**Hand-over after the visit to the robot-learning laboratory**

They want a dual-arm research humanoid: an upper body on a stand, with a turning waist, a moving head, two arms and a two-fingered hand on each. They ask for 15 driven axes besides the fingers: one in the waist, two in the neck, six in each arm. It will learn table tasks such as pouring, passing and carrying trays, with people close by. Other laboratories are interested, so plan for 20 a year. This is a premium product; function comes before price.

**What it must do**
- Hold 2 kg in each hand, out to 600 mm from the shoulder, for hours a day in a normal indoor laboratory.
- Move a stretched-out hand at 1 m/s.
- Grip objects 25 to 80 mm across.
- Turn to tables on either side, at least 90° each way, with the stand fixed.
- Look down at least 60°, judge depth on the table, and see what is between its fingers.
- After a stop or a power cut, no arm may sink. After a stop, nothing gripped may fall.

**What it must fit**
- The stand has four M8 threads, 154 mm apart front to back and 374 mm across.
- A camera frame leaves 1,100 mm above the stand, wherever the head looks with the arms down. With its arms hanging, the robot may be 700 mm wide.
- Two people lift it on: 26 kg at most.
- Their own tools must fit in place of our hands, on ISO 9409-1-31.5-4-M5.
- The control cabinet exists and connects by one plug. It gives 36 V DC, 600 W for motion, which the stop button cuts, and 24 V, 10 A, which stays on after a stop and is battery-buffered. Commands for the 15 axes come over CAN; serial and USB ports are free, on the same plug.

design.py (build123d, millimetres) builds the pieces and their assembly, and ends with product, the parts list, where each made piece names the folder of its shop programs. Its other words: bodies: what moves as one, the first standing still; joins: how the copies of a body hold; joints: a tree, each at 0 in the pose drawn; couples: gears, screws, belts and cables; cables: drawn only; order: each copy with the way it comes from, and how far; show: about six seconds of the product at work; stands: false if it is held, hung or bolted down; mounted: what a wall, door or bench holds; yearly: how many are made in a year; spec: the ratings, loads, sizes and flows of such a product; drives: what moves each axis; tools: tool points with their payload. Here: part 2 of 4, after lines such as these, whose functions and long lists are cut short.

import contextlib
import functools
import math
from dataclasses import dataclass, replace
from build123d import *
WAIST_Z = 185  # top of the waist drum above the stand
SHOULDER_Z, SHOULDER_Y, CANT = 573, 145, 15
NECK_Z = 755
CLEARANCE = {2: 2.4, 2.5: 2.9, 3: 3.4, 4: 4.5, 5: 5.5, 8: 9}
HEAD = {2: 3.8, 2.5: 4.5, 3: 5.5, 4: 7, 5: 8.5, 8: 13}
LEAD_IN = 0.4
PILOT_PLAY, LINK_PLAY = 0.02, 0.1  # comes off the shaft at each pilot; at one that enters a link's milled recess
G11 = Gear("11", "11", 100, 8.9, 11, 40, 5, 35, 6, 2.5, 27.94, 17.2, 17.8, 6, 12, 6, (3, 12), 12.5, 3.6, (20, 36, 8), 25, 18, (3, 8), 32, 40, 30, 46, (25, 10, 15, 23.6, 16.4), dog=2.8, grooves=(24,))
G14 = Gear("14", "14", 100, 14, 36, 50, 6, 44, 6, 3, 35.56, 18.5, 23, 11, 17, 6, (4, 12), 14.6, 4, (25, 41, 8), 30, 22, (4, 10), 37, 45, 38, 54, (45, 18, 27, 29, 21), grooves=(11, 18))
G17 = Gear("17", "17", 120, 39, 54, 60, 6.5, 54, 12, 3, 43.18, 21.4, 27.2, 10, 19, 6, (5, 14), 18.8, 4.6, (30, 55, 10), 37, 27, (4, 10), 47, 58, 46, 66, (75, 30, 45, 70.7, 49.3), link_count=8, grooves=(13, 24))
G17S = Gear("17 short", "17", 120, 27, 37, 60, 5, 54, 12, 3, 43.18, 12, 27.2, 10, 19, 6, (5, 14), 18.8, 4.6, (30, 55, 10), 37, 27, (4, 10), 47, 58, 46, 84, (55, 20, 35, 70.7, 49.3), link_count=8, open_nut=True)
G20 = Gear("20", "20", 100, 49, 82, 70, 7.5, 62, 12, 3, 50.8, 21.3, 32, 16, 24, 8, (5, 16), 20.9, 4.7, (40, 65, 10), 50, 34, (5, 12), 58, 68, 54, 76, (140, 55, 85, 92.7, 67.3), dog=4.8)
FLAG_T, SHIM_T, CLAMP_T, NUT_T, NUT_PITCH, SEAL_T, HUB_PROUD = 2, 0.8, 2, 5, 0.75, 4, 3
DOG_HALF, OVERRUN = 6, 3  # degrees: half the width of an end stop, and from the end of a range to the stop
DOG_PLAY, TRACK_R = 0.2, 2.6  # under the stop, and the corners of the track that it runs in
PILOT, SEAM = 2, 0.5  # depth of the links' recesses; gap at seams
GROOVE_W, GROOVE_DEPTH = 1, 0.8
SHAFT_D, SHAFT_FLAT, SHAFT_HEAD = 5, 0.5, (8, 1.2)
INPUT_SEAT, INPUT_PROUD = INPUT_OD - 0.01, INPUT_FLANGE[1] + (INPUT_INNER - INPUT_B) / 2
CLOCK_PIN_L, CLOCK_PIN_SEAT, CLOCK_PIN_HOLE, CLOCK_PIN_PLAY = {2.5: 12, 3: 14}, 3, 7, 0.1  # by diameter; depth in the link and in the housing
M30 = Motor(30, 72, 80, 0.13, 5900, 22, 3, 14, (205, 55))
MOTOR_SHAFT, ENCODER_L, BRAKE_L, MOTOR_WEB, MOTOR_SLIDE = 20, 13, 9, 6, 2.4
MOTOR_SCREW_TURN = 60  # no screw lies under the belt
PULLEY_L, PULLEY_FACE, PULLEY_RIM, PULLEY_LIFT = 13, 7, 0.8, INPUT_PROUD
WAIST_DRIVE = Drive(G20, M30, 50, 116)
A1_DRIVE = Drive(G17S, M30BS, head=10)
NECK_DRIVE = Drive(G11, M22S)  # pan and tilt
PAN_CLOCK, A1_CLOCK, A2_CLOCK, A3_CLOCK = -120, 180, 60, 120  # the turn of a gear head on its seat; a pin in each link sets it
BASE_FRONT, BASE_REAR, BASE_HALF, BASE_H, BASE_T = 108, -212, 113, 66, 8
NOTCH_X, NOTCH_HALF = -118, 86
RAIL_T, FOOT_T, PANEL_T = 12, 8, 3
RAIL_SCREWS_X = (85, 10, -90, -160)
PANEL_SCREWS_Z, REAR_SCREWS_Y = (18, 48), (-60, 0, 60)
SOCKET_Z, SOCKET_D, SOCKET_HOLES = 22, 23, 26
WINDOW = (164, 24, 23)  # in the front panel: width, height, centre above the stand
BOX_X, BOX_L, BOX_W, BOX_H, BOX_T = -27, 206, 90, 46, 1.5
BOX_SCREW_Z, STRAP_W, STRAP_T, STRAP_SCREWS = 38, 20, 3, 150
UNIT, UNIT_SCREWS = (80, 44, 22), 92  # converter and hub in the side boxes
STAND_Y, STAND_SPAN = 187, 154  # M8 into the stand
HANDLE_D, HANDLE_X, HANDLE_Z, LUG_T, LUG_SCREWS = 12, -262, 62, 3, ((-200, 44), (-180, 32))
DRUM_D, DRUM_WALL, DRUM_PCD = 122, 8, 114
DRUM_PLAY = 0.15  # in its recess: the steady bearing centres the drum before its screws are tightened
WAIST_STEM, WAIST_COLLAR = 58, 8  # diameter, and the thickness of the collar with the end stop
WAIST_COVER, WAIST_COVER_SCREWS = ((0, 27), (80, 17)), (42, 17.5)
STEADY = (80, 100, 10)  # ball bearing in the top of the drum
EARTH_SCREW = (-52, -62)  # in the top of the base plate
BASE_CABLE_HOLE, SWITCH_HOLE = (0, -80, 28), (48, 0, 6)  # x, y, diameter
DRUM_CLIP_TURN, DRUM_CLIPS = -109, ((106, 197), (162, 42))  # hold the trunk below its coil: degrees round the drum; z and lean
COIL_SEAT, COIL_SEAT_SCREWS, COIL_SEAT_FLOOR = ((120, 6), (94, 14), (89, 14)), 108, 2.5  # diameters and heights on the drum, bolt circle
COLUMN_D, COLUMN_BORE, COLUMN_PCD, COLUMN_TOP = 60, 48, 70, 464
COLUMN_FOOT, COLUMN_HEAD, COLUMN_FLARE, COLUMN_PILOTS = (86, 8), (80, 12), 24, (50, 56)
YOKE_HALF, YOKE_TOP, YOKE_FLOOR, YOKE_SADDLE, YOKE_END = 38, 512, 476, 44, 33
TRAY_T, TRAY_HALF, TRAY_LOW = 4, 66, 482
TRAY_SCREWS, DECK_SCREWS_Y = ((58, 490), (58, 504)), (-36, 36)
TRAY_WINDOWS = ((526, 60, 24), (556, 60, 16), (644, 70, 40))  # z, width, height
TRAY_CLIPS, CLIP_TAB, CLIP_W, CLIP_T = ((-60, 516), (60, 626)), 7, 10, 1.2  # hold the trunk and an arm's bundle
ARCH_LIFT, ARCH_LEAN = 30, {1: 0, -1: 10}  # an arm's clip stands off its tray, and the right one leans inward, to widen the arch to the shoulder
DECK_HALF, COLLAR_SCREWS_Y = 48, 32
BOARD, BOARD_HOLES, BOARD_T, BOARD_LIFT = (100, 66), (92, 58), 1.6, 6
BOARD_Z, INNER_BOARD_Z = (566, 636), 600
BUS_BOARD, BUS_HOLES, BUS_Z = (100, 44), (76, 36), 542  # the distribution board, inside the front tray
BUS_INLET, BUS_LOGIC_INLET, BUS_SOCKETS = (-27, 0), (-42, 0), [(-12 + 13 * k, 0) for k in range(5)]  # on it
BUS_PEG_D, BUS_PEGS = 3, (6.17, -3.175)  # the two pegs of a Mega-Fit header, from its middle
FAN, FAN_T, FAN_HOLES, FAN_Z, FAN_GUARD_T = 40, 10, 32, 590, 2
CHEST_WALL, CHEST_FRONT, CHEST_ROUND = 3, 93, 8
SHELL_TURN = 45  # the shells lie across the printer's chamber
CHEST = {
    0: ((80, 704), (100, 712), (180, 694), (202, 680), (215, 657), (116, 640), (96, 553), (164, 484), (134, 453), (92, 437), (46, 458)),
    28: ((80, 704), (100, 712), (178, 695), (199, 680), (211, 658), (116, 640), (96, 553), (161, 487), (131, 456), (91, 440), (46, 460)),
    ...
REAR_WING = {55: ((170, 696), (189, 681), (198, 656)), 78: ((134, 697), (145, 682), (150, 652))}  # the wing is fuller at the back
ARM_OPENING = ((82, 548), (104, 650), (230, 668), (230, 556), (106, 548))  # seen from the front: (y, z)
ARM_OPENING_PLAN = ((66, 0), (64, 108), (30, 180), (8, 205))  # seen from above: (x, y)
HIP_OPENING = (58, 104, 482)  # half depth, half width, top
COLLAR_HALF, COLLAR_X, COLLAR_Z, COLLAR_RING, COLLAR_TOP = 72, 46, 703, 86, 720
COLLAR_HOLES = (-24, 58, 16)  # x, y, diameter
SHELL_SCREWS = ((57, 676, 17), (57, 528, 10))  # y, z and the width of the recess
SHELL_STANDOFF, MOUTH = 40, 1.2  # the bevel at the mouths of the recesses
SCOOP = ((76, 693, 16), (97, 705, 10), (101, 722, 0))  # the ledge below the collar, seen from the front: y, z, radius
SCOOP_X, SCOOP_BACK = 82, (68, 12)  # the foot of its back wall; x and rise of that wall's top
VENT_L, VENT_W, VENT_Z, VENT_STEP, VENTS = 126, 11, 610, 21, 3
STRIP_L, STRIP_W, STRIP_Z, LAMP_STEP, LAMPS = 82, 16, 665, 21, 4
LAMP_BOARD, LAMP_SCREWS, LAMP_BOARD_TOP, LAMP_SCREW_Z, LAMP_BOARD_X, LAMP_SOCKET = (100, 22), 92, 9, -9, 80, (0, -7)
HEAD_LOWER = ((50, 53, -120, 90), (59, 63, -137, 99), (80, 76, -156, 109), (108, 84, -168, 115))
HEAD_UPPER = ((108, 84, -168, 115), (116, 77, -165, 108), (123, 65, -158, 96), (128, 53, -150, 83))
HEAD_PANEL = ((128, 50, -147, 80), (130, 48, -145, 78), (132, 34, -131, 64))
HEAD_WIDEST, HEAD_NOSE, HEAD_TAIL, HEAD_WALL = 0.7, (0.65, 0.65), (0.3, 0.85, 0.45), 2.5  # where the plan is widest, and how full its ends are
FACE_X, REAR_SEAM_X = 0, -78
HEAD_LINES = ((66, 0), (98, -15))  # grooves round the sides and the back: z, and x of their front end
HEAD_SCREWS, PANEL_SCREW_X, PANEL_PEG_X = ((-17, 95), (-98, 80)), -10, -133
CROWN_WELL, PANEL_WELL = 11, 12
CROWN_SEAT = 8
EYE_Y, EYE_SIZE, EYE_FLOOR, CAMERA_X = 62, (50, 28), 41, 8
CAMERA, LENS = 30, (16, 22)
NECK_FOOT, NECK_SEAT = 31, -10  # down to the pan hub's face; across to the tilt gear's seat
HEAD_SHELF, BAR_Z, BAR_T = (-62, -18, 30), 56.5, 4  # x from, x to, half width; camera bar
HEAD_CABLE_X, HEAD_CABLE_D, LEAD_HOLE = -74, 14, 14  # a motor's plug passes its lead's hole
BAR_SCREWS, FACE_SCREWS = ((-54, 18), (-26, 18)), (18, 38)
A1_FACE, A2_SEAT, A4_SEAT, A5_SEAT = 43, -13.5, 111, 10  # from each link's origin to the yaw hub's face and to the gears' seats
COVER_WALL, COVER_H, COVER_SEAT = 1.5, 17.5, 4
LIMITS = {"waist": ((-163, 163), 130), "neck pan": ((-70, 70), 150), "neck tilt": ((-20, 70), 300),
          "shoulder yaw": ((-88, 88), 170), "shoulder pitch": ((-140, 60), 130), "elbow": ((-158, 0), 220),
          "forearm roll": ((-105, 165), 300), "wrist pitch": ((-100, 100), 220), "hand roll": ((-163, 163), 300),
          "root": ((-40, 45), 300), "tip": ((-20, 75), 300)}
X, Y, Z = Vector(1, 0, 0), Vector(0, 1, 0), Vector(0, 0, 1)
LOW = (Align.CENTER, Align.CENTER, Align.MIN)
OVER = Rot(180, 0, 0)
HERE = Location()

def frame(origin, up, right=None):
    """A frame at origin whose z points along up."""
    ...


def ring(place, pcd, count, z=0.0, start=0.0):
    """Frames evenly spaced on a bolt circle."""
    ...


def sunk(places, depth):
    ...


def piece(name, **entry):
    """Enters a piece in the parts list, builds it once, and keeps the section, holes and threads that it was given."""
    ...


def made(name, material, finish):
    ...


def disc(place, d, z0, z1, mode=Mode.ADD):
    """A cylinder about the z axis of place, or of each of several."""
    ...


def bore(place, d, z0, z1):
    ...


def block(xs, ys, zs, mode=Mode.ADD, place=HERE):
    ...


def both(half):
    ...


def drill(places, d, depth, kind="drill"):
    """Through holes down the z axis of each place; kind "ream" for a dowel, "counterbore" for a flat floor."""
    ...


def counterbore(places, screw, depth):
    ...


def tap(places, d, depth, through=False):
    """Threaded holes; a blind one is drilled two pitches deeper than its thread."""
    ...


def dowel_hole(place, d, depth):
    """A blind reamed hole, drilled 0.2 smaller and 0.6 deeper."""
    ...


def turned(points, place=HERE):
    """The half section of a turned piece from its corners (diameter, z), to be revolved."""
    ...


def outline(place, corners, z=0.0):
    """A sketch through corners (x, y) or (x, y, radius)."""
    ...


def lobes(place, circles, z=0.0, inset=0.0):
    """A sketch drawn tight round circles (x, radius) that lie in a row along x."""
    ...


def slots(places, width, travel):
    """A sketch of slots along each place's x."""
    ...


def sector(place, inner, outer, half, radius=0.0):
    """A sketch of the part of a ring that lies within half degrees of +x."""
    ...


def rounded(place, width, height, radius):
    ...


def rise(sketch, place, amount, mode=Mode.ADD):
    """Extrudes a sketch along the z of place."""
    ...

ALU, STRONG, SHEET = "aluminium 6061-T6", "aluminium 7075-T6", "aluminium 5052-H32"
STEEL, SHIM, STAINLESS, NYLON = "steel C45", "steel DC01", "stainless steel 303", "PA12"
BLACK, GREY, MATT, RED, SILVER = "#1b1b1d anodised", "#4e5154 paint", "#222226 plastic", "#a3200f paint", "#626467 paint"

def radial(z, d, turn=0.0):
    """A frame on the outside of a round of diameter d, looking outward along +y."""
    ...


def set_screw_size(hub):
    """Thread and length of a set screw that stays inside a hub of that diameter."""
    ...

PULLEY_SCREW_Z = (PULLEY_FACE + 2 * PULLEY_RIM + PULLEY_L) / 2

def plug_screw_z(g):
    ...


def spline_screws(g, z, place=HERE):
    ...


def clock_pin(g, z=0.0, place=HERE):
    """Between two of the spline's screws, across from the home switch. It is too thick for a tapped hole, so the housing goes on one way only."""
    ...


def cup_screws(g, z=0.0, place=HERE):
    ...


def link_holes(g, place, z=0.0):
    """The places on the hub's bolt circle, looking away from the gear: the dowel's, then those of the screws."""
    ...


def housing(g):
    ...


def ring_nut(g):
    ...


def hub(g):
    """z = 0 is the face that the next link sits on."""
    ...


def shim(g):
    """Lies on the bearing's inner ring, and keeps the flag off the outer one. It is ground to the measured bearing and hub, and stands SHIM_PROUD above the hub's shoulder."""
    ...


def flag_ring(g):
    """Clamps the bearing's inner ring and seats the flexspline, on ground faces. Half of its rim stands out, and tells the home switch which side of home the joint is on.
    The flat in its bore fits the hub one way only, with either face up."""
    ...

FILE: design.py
def clamp_ring(g):
    with BuildPart() as washer:
        disc(HERE, g.cup_pcd + HEAD[g.cup_screw[0]] + 1, 0, CLAMP_T)
        bore(HERE, max(g.bore - 3, 5), 0, CLAMP_T)
        drill(cup_screws(g, CLAMP_T), CLEARANCE[g.cup_screw[0]], CLAMP_T)
    return washer.part


def input_shaft(g):
    """Its head holds the wave generator down; flats under the generator's hub and the pulley take the set screws."""
    (head, t), d, end = SHAFT_HEAD, SHAFT_D - 0.01, g.top + PULLEY_LIFT + PULLEY_L
    with BuildPart() as shaft:
        revolve(turned([(0, -t), (head, -t), (head, 0), (d, 0), (d, end - LEAD_IN), (d - 2 * LEAD_IN, end), (0, end)]), Axis.Z)
        for z in flats(g):
            block(both(SHAFT_D), (SHAFT_D / 2 - SHAFT_FLAT, SHAFT_D), (z - 2, z + 2), Mode.SUBTRACT)
    return shaft.part


def flats(g):
    return plug_screw_z(g) - 0.3, g.top + PULLEY_LIFT + PULLEY_SCREW_Z - 0.3


@made("Housing 11", ALU, BLACK)
def make_housing_11():
    return housing(G11)


@made("Housing 14", ALU, BLACK)
def make_housing_14():
    return housing(G14)


@made("Housing 17", ALU, BLACK)
def make_housing_17():
    return housing(G17)


@made("Housing 17 short", ALU, GREY)
def make_housing_17_short():
    return housing(G17S)


@made("Housing 20", ALU, BLACK)
def make_housing_20():
    return housing(G20)


@made("Ring nut 11", ALU, "aluminium")
def make_ring_nut_11():
    return ring_nut(G11)


@made("Ring nut 14", ALU, "aluminium")
def make_ring_nut_14():
    return ring_nut(G14)


@made("Ring nut 17", ALU, "aluminium")
def make_ring_nut_17():
    return ring_nut(G17)


@made("Ring nut 20", ALU, "aluminium")
def make_ring_nut_20():
    return ring_nut(G20)


@made("Hub 11", STRONG, BLACK)
def make_hub_11():  # light, as three of them hang on each elbow; hard anodised for the seal's lip
    return hub(G11)


@made("Hub 14", STEEL, "blackened steel")
def make_hub_14():
    return hub(G14)


@made("Hub 17", STEEL, "blackened steel")
def make_hub_17():
    return hub(G17)


@made("Hub 20", STEEL, "blackened steel")
def make_hub_20():
    return hub(G20)


@made("Shim 11", SHIM, "blackened steel")
def make_shim_11():
    return shim(G11)


@made("Shim 14", SHIM, "blackened steel")
def make_shim_14():
    return shim(G14)


@made("Shim 17", SHIM, "blackened steel")
def make_shim_17():
    return shim(G17)


@made("Shim 20", SHIM, "blackened steel")
def make_shim_20():
    return shim(G20)


@made("Flag ring 11", STEEL, "blackened steel")
def make_flag_ring_11():
    return flag_ring(G11)


@made("Flag ring 14", STEEL, "blackened steel")
def make_flag_ring_14():
    return flag_ring(G14)


@made("Flag ring 17", STEEL, "blackened steel")
def make_flag_ring_17():
    return flag_ring(G17)


@made("Flag ring 20", STEEL, "blackened steel")
def make_flag_ring_20():
    return flag_ring(G20)


@made("Clamp ring 11", STEEL, "blackened steel")
def make_clamp_ring_11():
    return clamp_ring(G11)


@made("Clamp ring 14", STEEL, "blackened steel")
def make_clamp_ring_14():
    return clamp_ring(G14)


@made("Clamp ring 17", STEEL, "blackened steel")
def make_clamp_ring_17():
    return clamp_ring(G17)


@made("Clamp ring 20", STEEL, "blackened steel")
def make_clamp_ring_20():
    return clamp_ring(G20)


@made("Input shaft 11", STAINLESS, "stainless steel")
def make_input_shaft_11():
    return input_shaft(G11)


@made("Input shaft 14", STAINLESS, "stainless steel")
def make_input_shaft_14():
    return input_shaft(G14)


@made("Input shaft 17", STAINLESS, "stainless steel")
def make_input_shaft_17():
    return input_shaft(G17)


@made("Input shaft 20", STAINLESS, "stainless steel")
def make_input_shaft_20():
    return input_shaft(G20)


# ======== Features that the links share
def hub_seat(g, place):
    """Recess, screw holes and dowel hole of a link on the hub whose face is at place (z toward the gear)."""
    bore(place, g.flange, 0, PILOT)
    hub_holes(g, place)


def hub_recess(g, z, centre):
    """The same recess as corners of a turned piece, from its centre hole outward."""
    return [(centre, z + g.grip), (centre, z), (g.flange, z), (g.flange, z - PILOT + LEAD_IN), (g.flange + 2 * LEAD_IN, z - PILOT)]


def hub_holes(g, place):
    pin, *screws = link_holes(g, place, -g.grip)
    drill([pin], g.link_screw[0], g.grip, "ream")
    drill(screws, CLEARANCE[g.link_screw[0]], g.grip)


def stop_track(g, place, joint, middle):
    """The track in a link for the housing's end stop, which lies at middle degrees from the hub's x when the joint is at the middle of its range."""
    low, high = LIMITS[joint][0]
    track = sector(place * Pos(0, 0, PILOT) * Rot(0, 0, middle), g.nut / 2 - TRACK_R, g.barrel / 2 + TRACK_R + LEAD_IN, (high - low) / 2 + OVERRUN + DOG_HALF, TRACK_R)
    rise(track, place, -track_depth(g), Mode.SUBTRACT)


def track_depth(g):
    return g.dog + DOG_PLAY + PILOT - HUB_PROUD


def motor_place(d, place=HERE, turn=0):
    """The motor's face in the frame of its gear."""
    return place * (Pos(d.span, 0, d.top - MOTOR_WEB) if d.belt else Pos(0, 0, d.top) * OVER) * Rot(0, 0, turn)


def motor_web(d):
    """What the motor's screws pass through."""
    return MOTOR_WEB - d.motor.screw - 0.2 if d.belt else d.top - d.gear.width - d.gear.plug_h - d.motor.screw - 0.2


def motor_screws(d, place=HERE):
    return ring(motor_place(d, place), d.motor.pcd, 3, motor_web(d), MOTOR_SCREW_TURN)


def gear_seat(d, place, skew=0, clock=0):
    """What a link's plate needs to carry a drive: the circular spline's recess and pin, room for the wave generator, and the motor's seat."""
    g, m = d.gear, d.motor
    bore(place, g.od, g.face, g.width)
    dowel_hole(clock_pin(g, g.width, place * Rot(0, 0, skew + clock)) * OVER, g.screw, CLOCK_PIN_SEAT)
    drill(spline_screws(g, d.head, place * Rot(0, 0, skew)), CLEARANCE[g.screw], d.head - g.width)
    if d.belt:
        bore(place, g.room, g.width, g.width + g.plug_h + INPUT_PROUD)
        counterbore(spline_screws(g, d.top, place), g.screw, d.top - d.head)
        drill([place * Pos(0, 0, g.width + g.plug_h + INPUT_PROUD) * OVER], INPUT_SEAT, d.top - g.width - g.plug_h - INPUT_PROUD, "ream")
        face = motor_place(d, place)
        rise(slots([face], m.d + 1, MOTOR_SLIDE), place, g.face - d.top + MOTOR_WEB, Mode.SUBTRACT)  # the motor slides to tension the belt
        rise(slots([face], m.pilot + 0.2, MOTOR_SLIDE), place, 1.5, Mode.SUBTRACT)
        rise(slots([face * Pos(-m.pcd / 4, 0)], CLEARANCE[m.screw] + 0.1, m.pcd / 2), place, 1.5, Mode.SUBTRACT)  # leaves no knife edge at the nearest screw
        rise(slots([face], SHAFT_D + 0.6, MOTOR_SLIDE), place, MOTOR_WEB, Mode.SUBTRACT)
        along = [Location(p.position, place.orientation) for p in motor_screws(d, place)]
        rise(slots(along, CLEARANCE[m.screw] + 0.1, MOTOR_SLIDE), place, -motor_web(d), Mode.SUBTRACT)
        rise(slots(along, HEAD[m.screw] + 0.5, MOTOR_SLIDE), place, MOTOR_WEB, Mode.SUBTRACT)
    else:
        bore(place, g.room, g.width, d.top - motor_web(d))
        drill([place * Pos(0, 0, d.top - motor_web(d)) * OVER], m.pilot, motor_web(d), "ream")
        drill(motor_screws(d, place), CLEARANCE[m.screw], motor_web(d))


def key_hole(d, place, reach):
    """Lets the hexagon key in to the set screw of a directly driven wave generator."""
    drill([place * radial(plug_screw_z(d.gear), 2 * reach)], key_hole_d(d.gear), reach - d.gear.room / 2 + 0.3)


def key_hole_d(g):
    return CLEARANCE[set_screw_size(g.plug_d)[0]]


def pair(place, x, y, z=0.0):
    return [place * Pos(x, side * y, z) for side in (1, -1)]


def cover_boss(places, height):
    """Posts that stand on the link, each with a deep well for an M3 screw."""
    disc(places, 9, 0, height)
    bore(places, CLEARANCE[3], 0, COVER_SEAT)
    bore(places, 6.2, COVER_SEAT, height + 9)


def belt_cover(circles, screws, edge=5, fence=None):
    with BuildPart() as cover:
        rise(lobes(HERE, circles), HERE, COVER_H)
        fillet(cover.edges().group_by(Axis.Z)[-1], edge)
        with BuildPart(mode=Mode.SUBTRACT) as room:
            rise(lobes(HERE, circles, inset=COVER_WALL), HERE, COVER_H - COVER_WALL)
            fillet(room.edges().group_by(Axis.Z)[-1], edge - COVER_WALL)
            if fence:  # keeps fingers from the belt where the cover stands out past its link
                block((fence - COVER_WALL, fence), both(50), (0, COVER_H), Mode.SUBTRACT)
        cover_boss(pair(HERE, *screws), COVER_H - COVER_WALL + 0.5)
    return cover.part


def strip(place, corners, t):
    """The section of sheet t thick that is bent round corners (its outer face, turning left), with an inside radius of t."""
    steps = [(Vector(b) - Vector(a)).normalized() for a, b in zip(corners, corners[1:])]
    lefts = [Z.cross(s) for s in (steps[0], *steps, steps[-1])]
    inner = [Vector(c) + (a + b) * (t / (1 + a.dot(b))) for c, a, b in zip(corners, lefts, lefts[1:])]
    bend = lambda k, r: r if 0 < k < len(corners) - 1 else 0
    return outline(place, [(*c, bend(k, 2 * t)) for k, c in enumerate(corners)] + [(c.X, c.Y, bend(k, t)) for k, c in enumerate(inner)][::-1])


SIDE = frame((0, 0, 0), -Y, X)  # sketches in x and z
FRONT = frame((0, 0, 0), X, Y)  # sketches in y and z

# ======== Base
WAIST_SEAT = frame((0, 0, BASE_H + G20.face), -Z, -X)
WAIST_FACE = BASE_H + G20.face + G20.out
RAIL_Y, BASE_UNDER = BASE_HALF - RAIL_T / 2, BASE_H - BASE_T
BOX_Y = BASE_HALF + SEAM + BOX_W / 2
DRUM_SCREWS = ring(Pos(0, 0, BASE_UNDER) * OVER, DRUM_PCD, 4, start=45)
REAR_SCREWS = [frame((NOTCH_X, y, BASE_H - BASE_T / 2), -X) for y in REAR_SCREWS_Y]
RAIL_SCREWS = [p for x in RAIL_SCREWS_X for p in pair(HERE, x, RAIL_Y, BASE_H - 5)]


@made("Base plate", ALU, BLACK)
def make_base_plate():
    half = [(BASE_FRONT, BASE_HALF, 2), (BASE_REAR, BASE_HALF, 2), (BASE_REAR, NOTCH_HALF, 2), (NOTCH_X, NOTCH_HALF, 6.5)]
    with BuildPart() as plate:
        rise(outline(HERE, half + [(x, -y, r) for x, y, r in half[::-1]], BASE_UNDER), HERE, BASE_T)
        rise(lobes(WAIST_SEAT, [(0, 40), (WAIST_DRIVE.span, 22)], G20.top), WAIST_SEAT, G20.face + BASE_T - G20.top)
        gear_seat(WAIST_DRIVE, WAIST_SEAT)
        with BuildSketch(Plane.XY.offset(BASE_H)):  # locates the drum on the gear's axis
            Circle(DRUM_D / 2)
            Circle(DRUM_D / 2 - DRUM_WALL - SEAM, mode=Mode.SUBTRACT)
        extrude(amount=-PILOT, mode=Mode.SUBTRACT)
        drill(DRUM_SCREWS, CLEARANCE[4], BASE_T - PILOT)
        counterbore(sunk(RAIL_SCREWS, -5), 5, 5)
        drill(RAIL_SCREWS, CLEARANCE[5], BASE_T - 5)
        for x, y, d in (BASE_CABLE_HOLE, SWITCH_HOLE):
            bore(Pos(x, y), d, BASE_UNDER, BASE_H)
        tap([Pos(*EARTH_SCREW, BASE_H)], 5, BASE_T, through=True)
        tap(REAR_SCREWS, 3, 6)
        tap(pair(WAIST_SEAT, *WAIST_COVER_SCREWS, G20.top), 3, 7)
    return plate.part


@made("Waist belt cover", NYLON, MATT)
def make_waist_belt_cover():
    return belt_cover(WAIST_COVER, WAIST_COVER_SCREWS)


@made("Base rail", ALU, BLACK)
def make_base_rail():
    front = BASE_FRONT - PANEL_T
    with BuildPart() as rail:
        block((BASE_REAR, front), both(RAIL_T / 2), (FOOT_T, BASE_UNDER))
        rise(rounded(frame((BOX_X - 13, -RAIL_T / 2, 27), Y), 70, 24, 8), frame((0, 0, 0), Y), RAIL_T, Mode.SUBTRACT)  # cables to the side box
        drill([Pos(x, 0, BASE_UNDER) for x in RAIL_SCREWS_X], CLEARANCE[5], BASE_UNDER - FOOT_T)
        tap([frame((front, 0, z), X) for z in PANEL_SCREWS_Z], 4, 8.5)
        tap([frame((x, RAIL_T / 2, z), Y) for x, z in LUG_SCREWS], 4, RAIL_T, through=True)
    return rail.part


def foot_outline():
    x0, x1, y0, y1 = BOX_X - BOX_L / 2 + 3, BOX_X + BOX_L / 2 - 3, BASE_HALF - RAIL_T, BOX_Y + BOX_W / 2 - 3
    return [(BASE_REAR, y0, 0), (BASE_FRONT - PANEL_T, y0, 0), (BASE_FRONT - PANEL_T, BASE_HALF, 0), (x1, BASE_HALF, 0), (x1, y1, 4), (x0, y1, 4), (x0, BASE_HALF, 0), (BASE_REAR, BASE_HALF, 0)]


@made("Foot", SHEET, BLACK)
def make_foot():
    with BuildPart() as foot:
        rise(outline(HERE, foot_outline()), HERE, FOOT_T)
        drill([Pos(BOX_X + x, STAND_Y, FOOT_T) for x in both(STAND_SPAN / 2)], CLEARANCE[8], FOOT_T)
        drill([Pos(BOX_X + x, BOX_Y, FOOT_T) for x in both(UNIT_SCREWS / 2)], CLEARANCE[4], FOOT_T)  # room for the tips of the unit's screws
        tap([Pos(x, RAIL_Y, FOOT_T) for x in RAIL_SCREWS_X], 5, FOOT_T, through=True)
        tap([Pos(BOX_X + x, BOX_Y, FOOT_T) for x in both(STRAP_SCREWS / 2)], 4, FOOT_T, through=True)
    return foot.part


@made("Front panel", SHEET, BLACK)
def make_front_panel():
    with BuildPart() as panel:
        block(both(BASE_HALF), (1, BASE_UNDER), (0, PANEL_T))
        rise(rounded(Pos(0, WINDOW[2]), *WINDOW[:2], 5), HERE, PANEL_T, Mode.SUBTRACT)
        bore([Pos(y, z) for y in both(RAIL_Y) for z in PANEL_SCREWS_Z], CLEARANCE[4], 0, PANEL_T)
    return panel.part


def socket_screws(z):
    return [Pos(u, v, z) for u in both(SOCKET_HOLES / 2) for v in both(SOCKET_HOLES / 2)]


@made("Rear panel", SHEET, BLACK)
def make_rear_panel():
    with BuildPart() as panel:
        rise(rounded(Pos(0, BASE_H / 2 + 0.5), 2 * NOTCH_HALF - 14, BASE_H - 1, 2), HERE, PANEL_T)
        bore([Pos(y, BASE_H - BASE_T / 2) for y in REAR_SCREWS_Y], CLEARANCE[3], 0, PANEL_T)
        bore(Pos(0, SOCKET_Z), SOCKET_D + 0.5, 0, PANEL_T)
        tap([Pos(0, SOCKET_Z) * p for p in socket_screws(PANEL_T)], 3, PANEL_T, through=True)
    return panel.part


@piece("Base socket", bought="circular connector M23, keyed, flange socket, 4 x 20 A power and 15 signal pins", material="zinc", finish="nickel", grams=55)
def make_base_socket():
    with BuildPart() as shell:
        rise(rounded(HERE, SOCKET_HOLES + 7, SOCKET_HOLES + 7, 3.5), HERE, 3)
        disc(HERE, SOCKET_D, -16, 20)
        bore(HERE, SOCKET_D - 3, 8, 20)
        bore(socket_screws(0), CLEARANCE[3], 0, 3)
    return shell.part


@made("Side box", SHEET, "#b4b7ba paint")
def make_side_box():
    x, y, t = BOX_L / 2, BOX_W / 2, BOX_T
    with BuildPart() as box:
        rise(strip(SIDE * Pos(0, 0, 2.5 * t - y), [(x, 1), (x, BOX_H), (-x, BOX_H), (-x, 1)], t), SIDE, BOX_W - 2.5 * t)
        rise(strip(FRONT * Pos(0, 0, 2.5 * t - x), [(y, 1), (y, BOX_H), (y - 3 * t, BOX_H)], t), FRONT, BOX_L - 5 * t)
        drill([frame((side * x, 0, BOX_SCREW_Z), X * side) for side in (1, -1)], CLEARANCE[3], t)
    return box.part


@made("Box strap", SHEET, "aluminium")
def make_box_strap():
    x, top = BOX_L / 2 - BOX_T, BOX_H - 2.5 * BOX_T
    with BuildPart() as strap:
        rise(strip(SIDE * Pos(0, 0, -STRAP_W / 2), [(-x, top), (-x, FOOT_T), (x, FOOT_T), (x, top)], STRAP_T), SIDE, STRAP_W)
        drill([Pos(u, 0, FOOT_T + STRAP_T) for u in both(STRAP_SCREWS / 2)], CLEARANCE[4], STRAP_T)
        tap([Pos(u, 0, FOOT_T + STRAP_T) for u in both(UNIT_SCREWS / 2)], 3, STRAP_T, through=True)
        tap([frame((side * x, 0, BOX_SCREW_Z), X * side) for side in (1, -1)], 3, STRAP_T, through=True)
    return strap.part


def flanged_unit():
    with BuildPart() as unit:
        rise(rounded(HERE, *UNIT[:2], 3), HERE, UNIT[2])
        rise(rounded(HERE, UNIT_SCREWS + 10, STRAP_W, 3), HERE, 3.5)
        bore([Pos(u, 0) for u in both(UNIT_SCREWS / 2)], CLEARANCE[3], 0, 3.5)
    return unit.part


@piece("Finger supply", bought="DC converter 24 V to 12 V, 8 A, two outputs with slow 4 A fuses, flanged", material="aluminium", finish="aluminium", grams=110)
def make_finger_supply():
    return flanged_unit()


@piece("Camera hub", bought="USB hub, 4 ports, 24 V, flanged", material="aluminium", finish="black plastic", grams=90)
def make_camera_hub():
    return flanged_unit()


def lug_circles():
    return [(HANDLE_X, HANDLE_Z), *LUG_SCREWS]


@made("Handle lug", SHEET, BLACK)
def make_handle_lug():
    (x0, z0), _, (x1, z1) = lug_circles()
    along = Pos(x0, z0) * Rot(0, 0, math.degrees(math.atan2(z1 - z0, x1 - x0)))
    with BuildPart() as lug:
        rise(lobes(along, [(0, 11), (math.hypot(x1 - x0, z1 - z0), 13)]), HERE, LUG_T)
        bore(Pos(x0, z0), CLEARANCE[5], 0, LUG_T)
        bore([Pos(*c) for c in LUG_SCREWS], CLEARANCE[4], 0, LUG_T)
    return lug.part


@made("Handle bar", STAINLESS, "stainless steel")
def make_handle_bar():
    with BuildPart() as bar:
        end = [(0, BASE_HALF), (HANDLE_D - 1, BASE_HALF), (HANDLE_D, BASE_HALF - 0.5)]
        revolve(turned(end + [(d, -z) for d, z in end[::-1]]), Axis.Z)
        tap([Pos(0, 0, BASE_HALF), OVER * Pos(0, 0, BASE_HALF)], 5, 10.5)
    return bar.part


def drum_clips():
    return [Rot(0, 0, DRUM_CLIP_TURN) * frame(((DRUM_D - DRUM_PLAY) / 2, 0, z), X, Y) * Rot(0, 0, lean) for z, lean in DRUM_CLIPS]


def coil_seat_screws(z):
    return ring(Pos(0, 0, WAIST_Z), COIL_SEAT_SCREWS, 3, z, 60)


@made("Drum", ALU, BLACK)
def make_drum():
    inner, seat, tight, c = DRUM_D - 2 * DRUM_WALL, WAIST_Z - STEADY[2] - 0.3, STEADY[1] - 0.03, LEAD_IN
    outer, low = DRUM_D - DRUM_PLAY, BASE_H - PILOT
    with BuildPart() as drum:
        revolve(turned([(inner, low), (outer - 2 * c, low), (outer, low + c), (outer, WAIST_Z - 3), (outer - 6, WAIST_Z), (tight + 2 * c, WAIST_Z), (tight, WAIST_Z - c),
                        (tight, seat), (STEADY[1] - 5, seat), (STEADY[1] - 5, seat - 4), (inner, seat - 10)]), Axis.Z)
        tap(sunk(DRUM_SCREWS, BASE_T - PILOT), 4, 11.2)
        tap(coil_seat_screws(0), 3, 6.5)
        tap(drum_clips(), 3, DRUM_WALL, through=True)
    return drum.part


@made("Coil seat", NYLON, MATT)
def make_coil_seat():
    """Carries the trunk's lowest turn, and lifts it over the column's flange and screws as the coil winds up."""
    (outer, _), _, (inner, high) = COIL_SEAT
    with BuildPart() as seat:
        revolve(turned([(inner, WAIST_Z), (outer, WAIST_Z), *[(d, WAIST_Z + z) for d, z in COIL_SEAT]]), Axis.Z)
        fillet(seat.edges().filter_by(GeomType.CIRCLE).filter_by_position(Axis.Z, WAIST_Z + 1, WAIST_Z + high + 1), 1.5)
        bore(coil_seat_screws(0), CLEARANCE[3], 0, COIL_SEAT_FLOOR)
        bore(coil_seat_screws(0), 6.2, COIL_SEAT_FLOOR, high)
    return seat.part


STEADY_BEARING = "sealed ball bearing 6816, 80 x 100 x 10, clearance C3"


@piece("Steady bearing outer ring", bought=STEADY_BEARING, material="bearing steel", finish="ground steel", grams=68)
def make_steady_bearing_outer_ring():
    d, od, b = STEADY
    with BuildPart() as outer:
        revolve(turned([(od - 7, 0), (od, 0), (od, b), (od - 7, b), (od - 7, b / 2 + 2), (od - 4.4, b / 2), (od - 7, b / 2 - 2)]), Axis.Z)
    return outer.part


@piece("Steady bearing inner ring", bought=STEADY_BEARING, material="bearing steel", finish="ground steel", grams=82)
def make_steady_bearing_inner_ring():
    d, od, b = STEADY
    with BuildPart() as inner:  # the balls are drawn as one ridge
        revolve(turned([(d + 1, 0), (d + 7, 0), (d + 7, b / 2 - 2), (od - 7.1, b / 2 - 2), (od - 4.5, b / 2), (od - 7.1, b / 2 + 2), (d + 7, b / 2 + 2), (d + 7, b), (d, b), (d, 0.5)]), Axis.Z)
    return inner.part


# ======== Column and chest frame
WAIST_FOOT = frame((0, 0, WAIST_FACE), -Z)
COLUMN_SCREWS = ring(Pos(0, 0, WAIST_Z + COLUMN_FOOT[1]), COLUMN_PCD, 6)
YOKE_SCREWS = ring(Pos(0, 0, YOKE_FLOOR), COLUMN_PCD, 6, start=30)
SHOULDER = {side: Pos(0, side * SHOULDER_Y, SHOULDER_Z) * Rot(-side * CANT, 0, 0) for side in (1, -1)}
HALF_TURN = {1: HERE, -1: Rot(0, 0, 180)}
A1_SEAT = {side: SHOULDER[side] * HALF_TURN[side] * frame((0, 0, -A1_FACE - G17S.out), -Z, -Y) for side in (1, -1)}
PAN_SEAT = frame((0, 0, NECK_Z - NECK_FOOT - G11.out), -Z, -Y)
DECK_TOP = NECK_Z - NECK_FOOT - G11.out - G11.face
DECK_T = NECK_DRIVE.top - G11.face
TRAY = {side: HALF_TURN[side] * Pos(YOKE_HALF, 0, 0) * FRONT for side in (1, -1)}
YOKE_TRAY_SCREWS = [Pos(side * y, z) for y, z in TRAY_SCREWS for side in (1, -1)]
DECK_TRAY_SCREWS = [Pos(y, DECK_TOP - DECK_T / 2) for y in DECK_SCREWS_Y]
TRUNK_CLIP = Pos(*TRAY_CLIPS[0], TRAY_T)
ARM_CLIP = {side: Pos(*TRAY_CLIPS[1], TRAY_T + ARCH_LIFT) * Rot(0, 0, 180 + lean) for side, lean in ARCH_LEAN.items()}
SHELL_POSTS = [Pos(side * y, z) for y, z, _ in SHELL_SCREWS for side in (1, -1)]


def board_holes(z=0, pattern=BOARD_HOLES):
    return [Pos(u, z + v) for u in both(pattern[0] / 2) for v in both(pattern[1] / 2)]


def fan_holes(z=0):
    return [Pos(u, z + v) for u in both(FAN_HOLES / 2) for v in both(FAN_HOLES / 2)]


def waist_stem():
    """Corners from the stop's collar up to the bearing's shoulder."""
    collar, seat = WAIST_FACE - PILOT + WAIST_COLLAR, WAIST_Z - STEADY[2]
    return [(G20.barrel, collar), (WAIST_STEM, collar + 22), (WAIST_STEM, seat - 24), (STEADY[0] + 5, seat - 7)]


@made("Waist shaft", ALU, "aluminium")
def make_waist_shaft():
    low, seat, pilot, c = WAIST_FACE - PILOT, WAIST_Z - STEADY[2], COLUMN_PILOTS[0] - PILOT_PLAY, LEAD_IN
    with BuildPart() as shaft:
        revolve(turned([*hub_recess(G20, WAIST_FACE, 22), (G20.barrel, low), *waist_stem(), (STEADY[0] + 5, seat), (STEADY[0], seat), (STEADY[0], WAIST_Z - c), (STEADY[0] - 2 * c, WAIST_Z),
                        (pilot, WAIST_Z), (pilot, WAIST_Z + 4 - c), (pilot - 2 * c, WAIST_Z + 4), (44, WAIST_Z + 4), (44, WAIST_FACE + G20.grip)]), Axis.Z)
        hub_holes(G20, WAIST_FOOT)
        stop_track(G20, WAIST_FOOT, "waist", 180)
        tap(sunk(COLUMN_SCREWS, COLUMN_FOOT[1]), 5, 9.5)
    return shaft.part


@made("Column", ALU, BLACK)
def make_column():
    (foot, low), (head, high), pilot, c = COLUMN_FOOT, COLUMN_HEAD, COLUMN_PILOTS[1] - LINK_PLAY, LEAD_IN
    with BuildPart() as column:
        revolve(turned([(COLUMN_PILOTS[0] + 2 * c, WAIST_Z), (foot, WAIST_Z), (foot, WAIST_Z + low), (COLUMN_D, WAIST_Z + low), (COLUMN_D, COLUMN_TOP - high - COLUMN_FLARE), (head, COLUMN_TOP - high), (head, COLUMN_TOP),
                        (pilot, COLUMN_TOP), (pilot, COLUMN_TOP + 4 - c), (pilot - 2 * c, COLUMN_TOP + 4), (COLUMN_BORE, COLUMN_TOP + 4), (COLUMN_BORE, WAIST_Z + 5), (COLUMN_PILOTS[0], WAIST_Z + 5), (COLUMN_PILOTS[0], WAIST_Z + c)]), Axis.Z)
        drill(COLUMN_SCREWS, CLEARANCE[5], low)
        tap(sunk(YOKE_SCREWS, YOKE_FLOOR - COLUMN_TOP), 5, 9.5)
    return column.part

@made("Chest yoke", ALU, BLACK)
def make_chest_yoke():
    d, far = A1_DRIVE, 3 * YOKE_HALF
    with BuildPart() as yoke:
        block(both(YOKE_HALF), both(SHOULDER_Y + YOKE_END), (COLUMN_TOP, YOKE_TOP))
        for seat in A1_SEAT.values():  # the two canted wings; x of a seat points inward
            block((-far, 60), both(far), (-far, d.gear.face), Mode.SUBTRACT, seat)
            block((-far, YOKE_END + 1), both(far), (d.head, far), Mode.SUBTRACT, seat)
            with BuildPart(mode=Mode.SUBTRACT):
                block((-far, YOKE_END), both(far), both(far), place=seat)
                rise(lobes(seat, [(0, YOKE_END), (YOKE_END + 10, YOKE_HALF + 2)], -far), seat, 2 * far, Mode.SUBTRACT)
            disc(seat, 48, d.head, d.top)
            gear_seat(d, seat, clock=A1_CLOCK)
            key_hole(d, seat, YOKE_HALF)
        block(both(YOKE_HALF), both(YOKE_SADDLE), (YOKE_FLOOR, YOKE_TOP), Mode.SUBTRACT)
        for place in pair(HERE, 0, YOKE_SADDLE + 16, YOKE_FLOOR):
            rise(rounded(place, 48, 22, 6.5), HERE, YOKE_TOP - YOKE_FLOOR, Mode.SUBTRACT)
        bore(HERE, COLUMN_PILOTS[1], COLUMN_TOP, YOKE_FLOOR)
        drill(YOKE_SCREWS, CLEARANCE[5], YOKE_FLOOR - COLUMN_TOP)
        tap([tray * p for tray in TRAY.values() for p in YOKE_TRAY_SCREWS], 4, 9.2)
    return yoke.part


@made("Neck deck", ALU, BLACK)
def make_neck_deck():
    with BuildPart() as deck:
        rise(rounded(Pos(0, 0, DECK_TOP), 2 * YOKE_HALF, 2 * DECK_HALF, 4), HERE, -DECK_T)
        gear_seat(NECK_DRIVE, PAN_SEAT, clock=PAN_CLOCK)
        key_hole(NECK_DRIVE, PAN_SEAT, YOKE_HALF)
        tap(pair(HERE, 0, COLLAR_SCREWS_Y, DECK_TOP), 3, DECK_T, through=True)
        tap([tray * p for tray in TRAY.values() for p in DECK_TRAY_SCREWS], 4, 9.2)
    return deck.part


@made("Tray", SHEET, BLACK)
def make_tray():
    with BuildPart() as tray:
        rise(rounded(Pos(0, (TRAY_LOW + DECK_TOP) / 2), 2 * TRAY_HALF, DECK_TOP - TRAY_LOW, 6), HERE, TRAY_T)
        for z, width, height in TRAY_WINDOWS:
            rise(rounded(Pos(0, z), width, height, 6), HERE, TRAY_T, Mode.SUBTRACT)
        bore(Pos(0, FAN_Z), FAN - 4, 0, TRAY_T)
        bore(YOKE_TRAY_SCREWS + DECK_TRAY_SCREWS, CLEARANCE[4], 0, TRAY_T)
        posts = [Pos(*c) for c in TRAY_CLIPS] + SHELL_POSTS + fan_holes(FAN_Z) + board_holes(BUS_Z, BUS_HOLES) + [p for z in (*BOARD_Z, INNER_BOARD_Z) for p in board_holes(z)]
        tap(sunk(posts, -TRAY_T), 3, TRAY_T, through=True)
    return tray.part


@made("Driver board", "FR4", "black plastic")
def make_driver_board():  # three axes each
    with BuildPart() as board:
        block(both(BOARD[0] / 2), both(BOARD[1] / 2), (0, BOARD_T))
        bore(board_holes(), 3.2, 0, BOARD_T)
    return board.part


@made("Distribution board", "FR4", "black plastic")
def make_distribution_board():  # shares out the supply, and leads the bus from driver to driver
    with BuildPart() as board:
        block(both(BUS_BOARD[0] / 2), both(BUS_BOARD[1] / 2), (0, BOARD_T))
        bore(board_holes(0, BUS_HOLES), 3.2, 0, BOARD_T)
        bore([Pos(*BUS_INLET) * Pos(side * BUS_PEGS[0], BUS_PEGS[1]) for side in (1, -1)], BUS_PEG_D, 0, BOARD_T)
    return board.part


@piece("Fan", bought="axial fan 40 x 40 x 10, 24 V, 1.2 W, 11 m3/h, with two-core lead", material="PBT", finish="black plastic", grams=14)
def make_fan():
    with BuildPart() as fan:
        rise(rounded(HERE, FAN, FAN, 3), HERE, FAN_T)
        bore(HERE, FAN - 2, 0, FAN_T)
        bore(fan_holes(), CLEARANCE[3], 0, FAN_T)
        disc(HERE, 20, 0, FAN_T - 1)
        for place in ring(HERE, 0, 4, start=20):
            block((9, FAN / 2 - 0.5), both(1), (0, 1.5), place=place)
        for place in ring(HERE, 0, 7, 5.5):
            block((9, FAN / 2 - 2), both(4), both(0.4), place=place * Rot(35, 0, 0))
    return fan.part


@piece("Fan guard", bought="finger guard for a 40 mm fan", material="ABS", finish="black plastic", grams=1.5)
def make_fan_guard():
    with BuildPart() as guard:
        rise(rounded(HERE, FAN, FAN, 3), HERE, FAN_GUARD_T)
        for d in (FAN - 3, FAN - 15):
            bore(HERE, d, 0, FAN_GUARD_T)
            disc(HERE, d - 9, 0, FAN_GUARD_T)
        bore(HERE, FAN - 27, 0, FAN_GUARD_T)
        for place in ring(HERE, 0, 2, start=45) + ring(HERE, 0, 2, start=135):
            block((0, FAN / 2 - 1), both(0.75), (0, FAN_GUARD_T), place=place)
        bore(fan_holes(), CLEARANCE[3], 0, FAN_GUARD_T)
    return guard.part


# ======== Chest shells
def chest_body(wing, inset=0.0):
    """The outside of a half shell, or the room in it, lofted through its outlines from the seam to the front."""
    sections = []
    for x, half in CHEST.items():
        half = (*half[:2], *wing.get(x, half[2:5]), *half[5:])
        corners = [Vector(*c) for c in half] + [Vector(-y, z) for y, z in half[::-1]]
        moved = []
        for a, b, c in zip(corners[-1:] + corners, corners, corners[1:] + corners[:1]):
            m, n = (b - a).normalized().cross(Z), (c - b).normalized().cross(Z)
            moved.append(b + (m + n) * (inset / (1 + m.dot(n))))
        edges, ends = [], []
        for a, b, c in zip(moved[-1:] + moved, moved, moved[1:] + moved[:1]):  # each corner is blended
            ends.append([b + (v - b).normalized() * min(CHEST_ROUND, 0.4 * (v - b).length) for v in (a, c)])
        for b, (p, q), (r, _) in zip(moved, ends, ends[1:] + ends[:1]):
            edges += [Edge.make_bezier(p, b, q), Edge.make_line(q, r)]
        sections.append(Wire(edges).moved(Pos(x - inset * x / CHEST_FRONT - (inset > 0 and x == 0), 0, 0) * FRONT))
    return Solid.make_loft(sections)


def scoop(inset=0.0):
    """What the ledge below the collar takes from the outside of the front shell, or from the room in it."""
    half = [(y + inset * (0.3 if k == 0 else 0.8), z - inset * (1 if k == 0 else 0.6), r and r + inset) for k, (y, z, r) in enumerate(SCOOP)]
    corners = half + [(-y, z, r) for y, z, r in half[::-1]]
    with BuildPart() as cut:
        loft([outline(FRONT * Pos(0, up), corners, x - inset / 2) for x, up in (SCOOP_BACK, (SCOOP_X, 0), (CHEST_FRONT + 5, 0))], ruled=True)
    return cut.part


def vents():
    return [FRONT * Pos(0, VENT_Z - k * VENT_STEP) for k in range(VENTS)]


def chest_shell(wing, front):
    seat, face = YOKE_HALF + TRAY_T + SHELL_STANDOFF, CHEST_FRONT
    outside, inside = chest_body(wing), chest_body(wing, CHEST_WALL)
    if front:
        outside, inside = outside - scoop(), inside - scoop(CHEST_WALL)
    with BuildPart() as shell:
        add(outside)
        add(inside, mode=Mode.SUBTRACT)
        with BuildPart(mode=Mode.SUBTRACT):  # the openings for the arms
            for side in (1, -1):
                rise(outline(FRONT, [(side * y, z) for y, z in ARM_OPENING], -2), FRONT, face)
            plan = [(-3, -240), *[(x, -y) for x, y in ARM_OPENING_PLAN[:0:-1]], *ARM_OPENING_PLAN[1:], (-3, 240)]
            rise(outline(HERE, plan, COLUMN_TOP), HERE, NECK_Z - COLUMN_TOP, Mode.INTERSECT)
        for place in A1_SEAT.values():
            bore(place, G17S.barrel + 3, -G17S.out - 15, M30.length)
        depth, width, top = HIP_OPENING
        rise(rounded(Pos(0, 0, top), 2 * depth, 2 * width, 30), HERE, -60, Mode.SUBTRACT)
        rise(rounded(Pos(0, 0, DECK_TOP), 2 * COLLAR_X + 1, 2 * COLLAR_HALF + 1, 17.5), HERE, 40, Mode.SUBTRACT)
        for place in vents():  # each vent has a lip that runs inward
            rise(slots([place * Pos(0, 0, face - 1)], VENT_W + 4, VENT_L - VENT_W), FRONT, -8)
            rise(slots([place * Pos(0, 0, face - 10)], VENT_W - 2, VENT_L - VENT_W), FRONT, 12, Mode.SUBTRACT)
            loft(slots([place * Pos(0, 0, face - 2)], VENT_W - 2, VENT_L - VENT_W) + slots([place * Pos(0, 0, face + 0.5)], VENT_W + 2, VENT_L - VENT_W), mode=Mode.SUBTRACT)
        for y, z, width in SHELL_SCREWS:
            places = [FRONT * Pos(side * y, z) for side in (1, -1)]
            disc(places, width + 4, seat, face - 1.5)
            bore(places, width, seat + 4, face + 1)
            bore(places, CLEARANCE[3], seat, face)
            with Locations(*sunk(places, MOUTH - face)):
                Cone(width / 2, width / 2 + 2 * MOUTH, 2 * MOUTH, align=LOW, mode=Mode.SUBTRACT)
        if front:
            place = FRONT * Pos(0, STRIP_Z)
            rise(slots([place * Pos(0, 0, face - 6)], STRIP_W, STRIP_L - STRIP_W), FRONT, 8, Mode.SUBTRACT)
            loft([slot for k in (0, 2) for slot in slots([place * Pos(0, 0, face + (k - 1) * MOUTH)], STRIP_W + 2 * k * MOUTH, STRIP_L - STRIP_W)], mode=Mode.SUBTRACT)
            posts = [place * Pos(u, LAMP_SCREW_Z) for u in both(LAMP_SCREWS / 2)]
            disc(posts, 6, LAMP_BOARD_X + BOARD_T, face - 1.5)
            bore(posts, 1.7, LAMP_BOARD_X + BOARD_T, face - 3)
    with BuildPart() as across:
        with Locations(Rot(0, 0, SHELL_TURN)):
            add(shell.part)
    return across.part


@made("Front shell", NYLON, RED)
def make_front_shell():
    return chest_shell({}, True)


@made("Rear shell", NYLON, RED)
def make_rear_shell():
    return chest_shell(REAR_WING, False)


def lamp_places():
    return [Pos(LAMP_STEP * (k - (LAMPS - 1) / 2), 0) for k in range(LAMPS)]


@made("Lamp bezel", NYLON, "#26161a plastic")
def make_lamp_bezel():
    high = CHEST_FRONT - CHEST_WALL - LAMP_BOARD_X - BOARD_T
    with BuildPart() as bezel:
        rise(slots([HERE], STRIP_W + 3, STRIP_L - STRIP_W), HERE, high)
        rise(slots([HERE], STRIP_W - 0.5, STRIP_L - STRIP_W), HERE, high + 1)
        rise(slots([HERE], STRIP_W - 1, STRIP_L - STRIP_W), HERE, high - 2, Mode.SUBTRACT)
        bore(lamp_places(), 5.4, 0, high + 1)
    return bezel.part


@made("Lamp board", "FR4", "black plastic")
def make_lamp_board():
    with BuildPart() as board:
        block(both(LAMP_BOARD[0] / 2), (LAMP_BOARD_TOP - LAMP_BOARD[1], LAMP_BOARD_TOP), (0, BOARD_T))
        bore([Pos(u, LAMP_SCREW_Z) for u in both(LAMP_SCREWS / 2)], 2.5, 0, BOARD_T)
    return board.part


def lamp():
    with BuildPart() as led:
        disc(HERE, 5.8, 0, 1)
        disc(HERE, 5, 1, 8.6)
        fillet(led.edges().sort_by(Axis.Z)[-1], 2.4)
    return led.part


@piece("Green lamp", bought="LED 5 mm, green, 20 mA", material="epoxy", finish="#58ff6a plastic", grams=0.3)
def make_green_lamp():
    return lamp()


@piece("Status lamp", bought="LED 5 mm, clear, 20 mA", material="epoxy", finish="#b8b8b0 plastic", grams=0.3)
def make_status_lamp():
    return lamp()


@made("Neck collar", NYLON, MATT)
def make_neck_collar():
    with BuildPart() as collar:
        rise(rounded(Pos(0, 0, COLLAR_Z), 2 * COLLAR_X, 2 * COLLAR_HALF, 17), HERE, 3)
        disc(HERE, COLLAR_RING, COLLAR_Z, COLLAR_TOP)
        chamfer(collar.edges().sort_by(Axis.Z)[-1], 1.5)
        bore(HERE, COLLAR_RING - 5, COLLAR_Z, COLLAR_TOP - 2.5)
        bore(HERE, G11.barrel + 2, COLLAR_Z, COLLAR_TOP)
        bore(pair(HERE, *COLLAR_HOLES[:2]), COLLAR_HOLES[2], COLLAR_Z, COLLAR_TOP)  # cables to the head
        cover_boss(pair(HERE, 0, COLLAR_SCREWS_Y, DECK_TOP), COLLAR_TOP - DECK_TOP - 1)
    return collar.part


# ======== Neck and head
NECK_FOOT_SEAT = frame((0, 0, -NECK_FOOT), -Z, -Y) * Rot(0, 0, PAN_CLOCK)  # x as on the housing, so that the flag's edge meets the switch at zero
TILT_SEAT = frame((0, NECK_SEAT, 0), -Y, -X)
HEAD_FOOT = frame((0, NECK_SEAT + G11.out, 0), -Y)
HEAD_FLOOR, BROW = HEAD_LOWER[0][0], HEAD_LOWER[-1][0]
HEAD_TOP = HEAD_UPPER[-1][0]
EYE_Z = BAR_Z + BAR_T + CAMERA / 2
SHELF_SCREWS = [p for x, y in BAR_SCREWS for p in pair(HERE, x, y)]
CROWN_SCREWS = [p for x, y in HEAD_SCREWS for p in pair(HERE, x, y, BROW)]
CAMERA_SCREWS = [p for place in pair(HERE, CAMERA_X, EYE_Y, BAR_Z) for p in pair(place * OVER, 0, 8)]
PLATE_T = PILOT + G11.grip


def foot_plate(place, radius, back, half, z0, z1):
    """A link's foot: round about the hub, and as wide as the upright that stands at y = back."""
    lean = math.atan2(half, abs(back)) - math.asin(radius / math.hypot(half, back)) if half > radius else 0
    side = math.copysign(1, back)
    x, y = radius * math.cos(lean), -side * radius * math.sin(lean)
    with BuildSketch(Plane(place * Pos(0, 0, z0))) as foot:
        with BuildLine():
            ThreePointArc((x, y), (0, -side * radius), (-x, y))
            Polyline((-x, y), (-half, back), (half, back), (x, y))
        make_face()
    rise(foot.sketch, place, z1 - z0)


@made("Neck bracket", ALU, BLACK)
def make_neck_bracket():
    r, low, inner = G11.barrel / 2, -NECK_FOOT - PILOT, NECK_SEAT - G11.face
    with BuildPart() as bracket:
        disc(TILT_SEAT, 2 * r, G11.face, NECK_DRIVE.top)
        block(both(r), (inner, NECK_SEAT - NECK_DRIVE.top), (low, 0))
        foot_plate(HERE, r, inner, r, low, low + PLATE_T)
        hub_seat(G11, NECK_FOOT_SEAT)
        stop_track(G11, NECK_FOOT_SEAT, "neck pan", 0)
        gear_seat(NECK_DRIVE, TILT_SEAT)
        key_hole(NECK_DRIVE, TILT_SEAT * HALF_TURN[-1], r)
    return bracket.part


@made("Head bracket", ALU, BLACK)
def make_head_bracket():
    (x0, x1, half), low, r = HEAD_SHELF, HEAD_FLOOR - PLATE_T, G11.barrel / 2
    knees = [(x0, low - 5), (x1, low - 5)]
    turns = [math.atan2(z, x) + side * math.acos(r / math.hypot(x, z)) for side, (x, z) in zip((1, -1), knees)]
    back, front = [(r * math.cos(a), r * math.sin(a)) for a in turns]
    with BuildPart() as bracket:
        with BuildSketch(Plane(SIDE * Pos(0, 0, -half))) as cheek:
            with BuildLine():
                Polyline(back, knees[0], (x0, HEAD_FLOOR), (x1, HEAD_FLOOR), knees[1], front)
                ThreePointArc(front, (0, -r), back)
            make_face()
            fillet(cheek.vertices().filter_by_position(Axis.Y, low - 6, low - 4), 9)
        extrude(amount=PLATE_T, dir=-Y)
        block((x0, x1), both(half), (low, HEAD_FLOOR))
        hub_seat(G11, HEAD_FOOT)
        stop_track(G11, HEAD_FOOT, "neck tilt", 180 + sum(LIMITS["neck tilt"][0]) / 2)
        tap(sunk(SHELF_SCREWS, -HEAD_FLOOR), 3, PLATE_T, through=True)
    return bracket.part


def bar_outline():
    x0, x1, y = HEAD_SHELF[0], CAMERA_X + CAMERA / 2 + 3, EYE_Y + CAMERA / 2
    half = [(x0, 26, 5), (-22, 26, 8), (CAMERA_X - 12, y, 6), (x1 - 6, y, 6), (x1, 40, 6)]
    return half + [(a, -b, r) for a, b, r in half[::-1]]


@made("Camera bar", SHEET, BLACK)
def make_camera_bar():
    with BuildPart() as bar:
        rise(outline(HERE, bar_outline()), HERE, BAR_T)
        bore([Pos(p.position.X, p.position.Y) for p in SHELF_SCREWS + CAMERA_SCREWS], CLEARANCE[3], 0, BAR_T)
        tap(pair(HERE, *FACE_SCREWS, BAR_T), 3, BAR_T, through=True)
    return bar.part


@piece("Head camera", bought="USB camera 30 x 30 x 30 with M12 lens, 5 V, 1 W", material="aluminium", finish="black plastic", grams=45)
def make_head_camera():
    front = frame((CAMERA / 2, 0, CAMERA / 2), X)
    with BuildPart() as camera:
        rise(rounded(HERE, CAMERA, CAMERA, 2), HERE, CAMERA)
        revolve(turned([(0, 0), (LENS[0], 0), (LENS[0], LENS[1] - 7), (LENS[0] + 4, LENS[1] - 6), (LENS[0] + 4, LENS[1]), (LENS[0], LENS[1]), (10, LENS[1] - 2), (0, LENS[1] - 1)], front), Axis(front.position, X))
        tap(pair(OVER, 0, 8), 3, 5)
    return camera.part


def head_body(rows, inset=0.0, below=0.0, above=0.0):
    """A loft through egg-shaped sections that narrow toward the back; below and above move its ends."""
    sections = []
    for k, (z, front, rear, half) in enumerate(rows):
        a, b = rows[max(k - 1, 0)], rows[min(k + 1, len(rows) - 1)]
        front, rear, half = (v - s * inset * math.hypot(1, (b[i] - a[i]) / (b[0] - a[0])) for i, s, v in ((1, 1, front), (2, -1, rear), (3, 1, half)))
        z += below * (k == 0) + above * (k == len(rows) - 1)
        wide = rear + HEAD_WIDEST * (front - rear)
        quarters = []
        for side in (1, -1):
            nose = [(front, 0), (front, HEAD_NOSE[0] * half), (wide + HEAD_NOSE[1] * (front - wide), half), (wide, half)]
            tail = [(wide, half), (wide + HEAD_TAIL[0] * (rear - wide), half), (rear, HEAD_TAIL[1] * half), (rear, HEAD_TAIL[2] * half), (rear, 0)]
            quarters += [Edge.make_bezier(*[(x, side * y, z) for x, y in poles[::side]]) for poles in (nose, tail)[::side]]
        sections.append(Wire(quarters))
    return Solid.make_loft(sections)


@functools.cache
def head_tub():
    outside, inside = head_body(HEAD_LOWER), head_body(HEAD_LOWER, HEAD_WALL, HEAD_WALL, 1)
    with BuildPart() as tub:
        add(outside)
        add(inside, mode=Mode.SUBTRACT)
    return tub.part


@functools.cache
def head_crown():
    outside, inside = head_body(HEAD_UPPER), head_body(HEAD_UPPER, HEAD_WALL, -1, -HEAD_WALL)
    with BuildPart() as crown:
        add(outside)
        add(inside, mode=Mode.SUBTRACT)
    return crown.part


def keep(x0, x1):
    block((x0, x1), both(150), (0, 150), Mode.INTERSECT)


@made("Lower head shell", NYLON, SILVER)
def make_lower_head_shell():
    tub, within, skin = head_tub(), head_body(HEAD_LOWER, HEAD_WALL / 2, 1, 0), head_body(HEAD_LOWER, GROOVE_DEPTH, -1, 1)
    with BuildPart() as shell:
        add(tub)
        with BuildPart():
            disc(CROWN_SCREWS, 9, HEAD_FLOOR - BROW, 0)
            add(within, mode=Mode.INTERSECT)
        disc(SHELF_SCREWS, 10, HEAD_FLOOR + 1, BAR_Z)
        keep(-200, FACE_X - SEAM / 2)
        with BuildPart(mode=Mode.SUBTRACT):  # the rear seam, and the lines along the sides
            block(both(GROOVE_W / 2), both(150), (HEAD_LINES[0][0], BROW), place=Pos(REAR_SEAM_X, 0))
            for z, x in HEAD_LINES:
                block((-200, x), both(150), both(GROOVE_W / 2), place=Pos(0, 0, z))
            add(skin, mode=Mode.SUBTRACT)
        bore(SHELF_SCREWS, CLEARANCE[3], HEAD_FLOOR, BAR_Z)
        bore(CROWN_SCREWS, 4, -7, 0)
        bore(Pos(HEAD_CABLE_X, 0), HEAD_CABLE_D, HEAD_FLOOR, BAR_Z)  # camera cables
    return shell.part


@made("Upper head shell", NYLON, SILVER)
def make_upper_head_shell():
    crown, within = head_crown(), head_body(HEAD_UPPER, HEAD_WALL / 2, 0, -1)
    with BuildPart() as shell:
        add(crown)
        with BuildPart():
            disc(CROWN_SCREWS, CROWN_WELL + 4, 0, HEAD_TOP - BROW)
            add(within, mode=Mode.INTERSECT)
        disc(Pos(PANEL_SCREW_X, 0, HEAD_TOP), 9, -9, -1)
        keep(-200, FACE_X - SEAM / 2)
        bore(CROWN_SCREWS, CLEARANCE[3], 0, 30)
        bore(CROWN_SCREWS, CROWN_WELL, CROWN_SEAT, 30)
        bore(Pos(PANEL_SCREW_X, 0, HEAD_TOP), 4, -7, 0)
        bore(Pos(PANEL_PEG_X, 0, HEAD_TOP), 6.4, -5, 0)
        rise(rounded(Pos(-72, 0, HEAD_TOP), 96, 96, 25), HERE, -5, Mode.SUBTRACT)  # service opening under the panel
    return shell.part


@made("Face", NYLON, SILVER)
def make_face_shell():
    tub, crown, within = head_tub(), head_crown(), head_body(HEAD_LOWER, HEAD_WALL / 2, 1, 0)
    eyes, (wide, high) = [FRONT * Pos(y, EYE_Z, EYE_FLOOR) for y in both(EYE_Y)], EYE_SIZE
    with BuildPart() as face:
        add([tub, crown])
        disc(pair(HERE, *FACE_SCREWS), 10, HEAD_FLOOR + 1, BAR_Z)
        with BuildPart():  # each lens looks out of a socket
            rise(slots(sunk(eyes, COVER_WALL), high + 2 * COVER_WALL, wide - high), FRONT, 50)
            add(within, mode=Mode.INTERSECT)
        keep(FACE_X + SEAM / 2, 200)
        bore(pair(HERE, *FACE_SCREWS), CLEARANCE[3], HEAD_FLOOR, BAR_Z)
        rise(slots(eyes, high, wide - high), FRONT, 50, Mode.SUBTRACT)
        bore(eyes, LENS[0] + 6, -COVER_WALL, 0)
    return face.part


@made("Head panel", NYLON, "#7d7f82 paint")
def make_head_panel():
    dome = head_body(HEAD_PANEL)
    with BuildPart() as panel:
        add(dome)
        disc(Pos(PANEL_PEG_X, 0, HEAD_TOP), 6, -4, 1)
        bore(Pos(PANEL_SCREW_X, 0, HEAD_TOP), CLEARANCE[3], 0, 5)
        bore(Pos(PANEL_SCREW_X, 0, HEAD_TOP), PANEL_WELL, 2, 5)
    return panel.part


# ======== Arm
A1_FOOT = frame((0, 0, -A1_FACE), -Z, -Y) * Rot(0, 0, A1_CLOCK)  # x as on the housing, so that the flag's edge meets the switch at zero
A2_PLACE = frame((0, A2_SEAT, 0), -Y, Z)
A2_FACE = A2_SEAT + G17.out
TUBE_PLACE = frame((0, A2_FACE, 0), Y, Z) * Rot(0, 0, -A2_CLOCK)
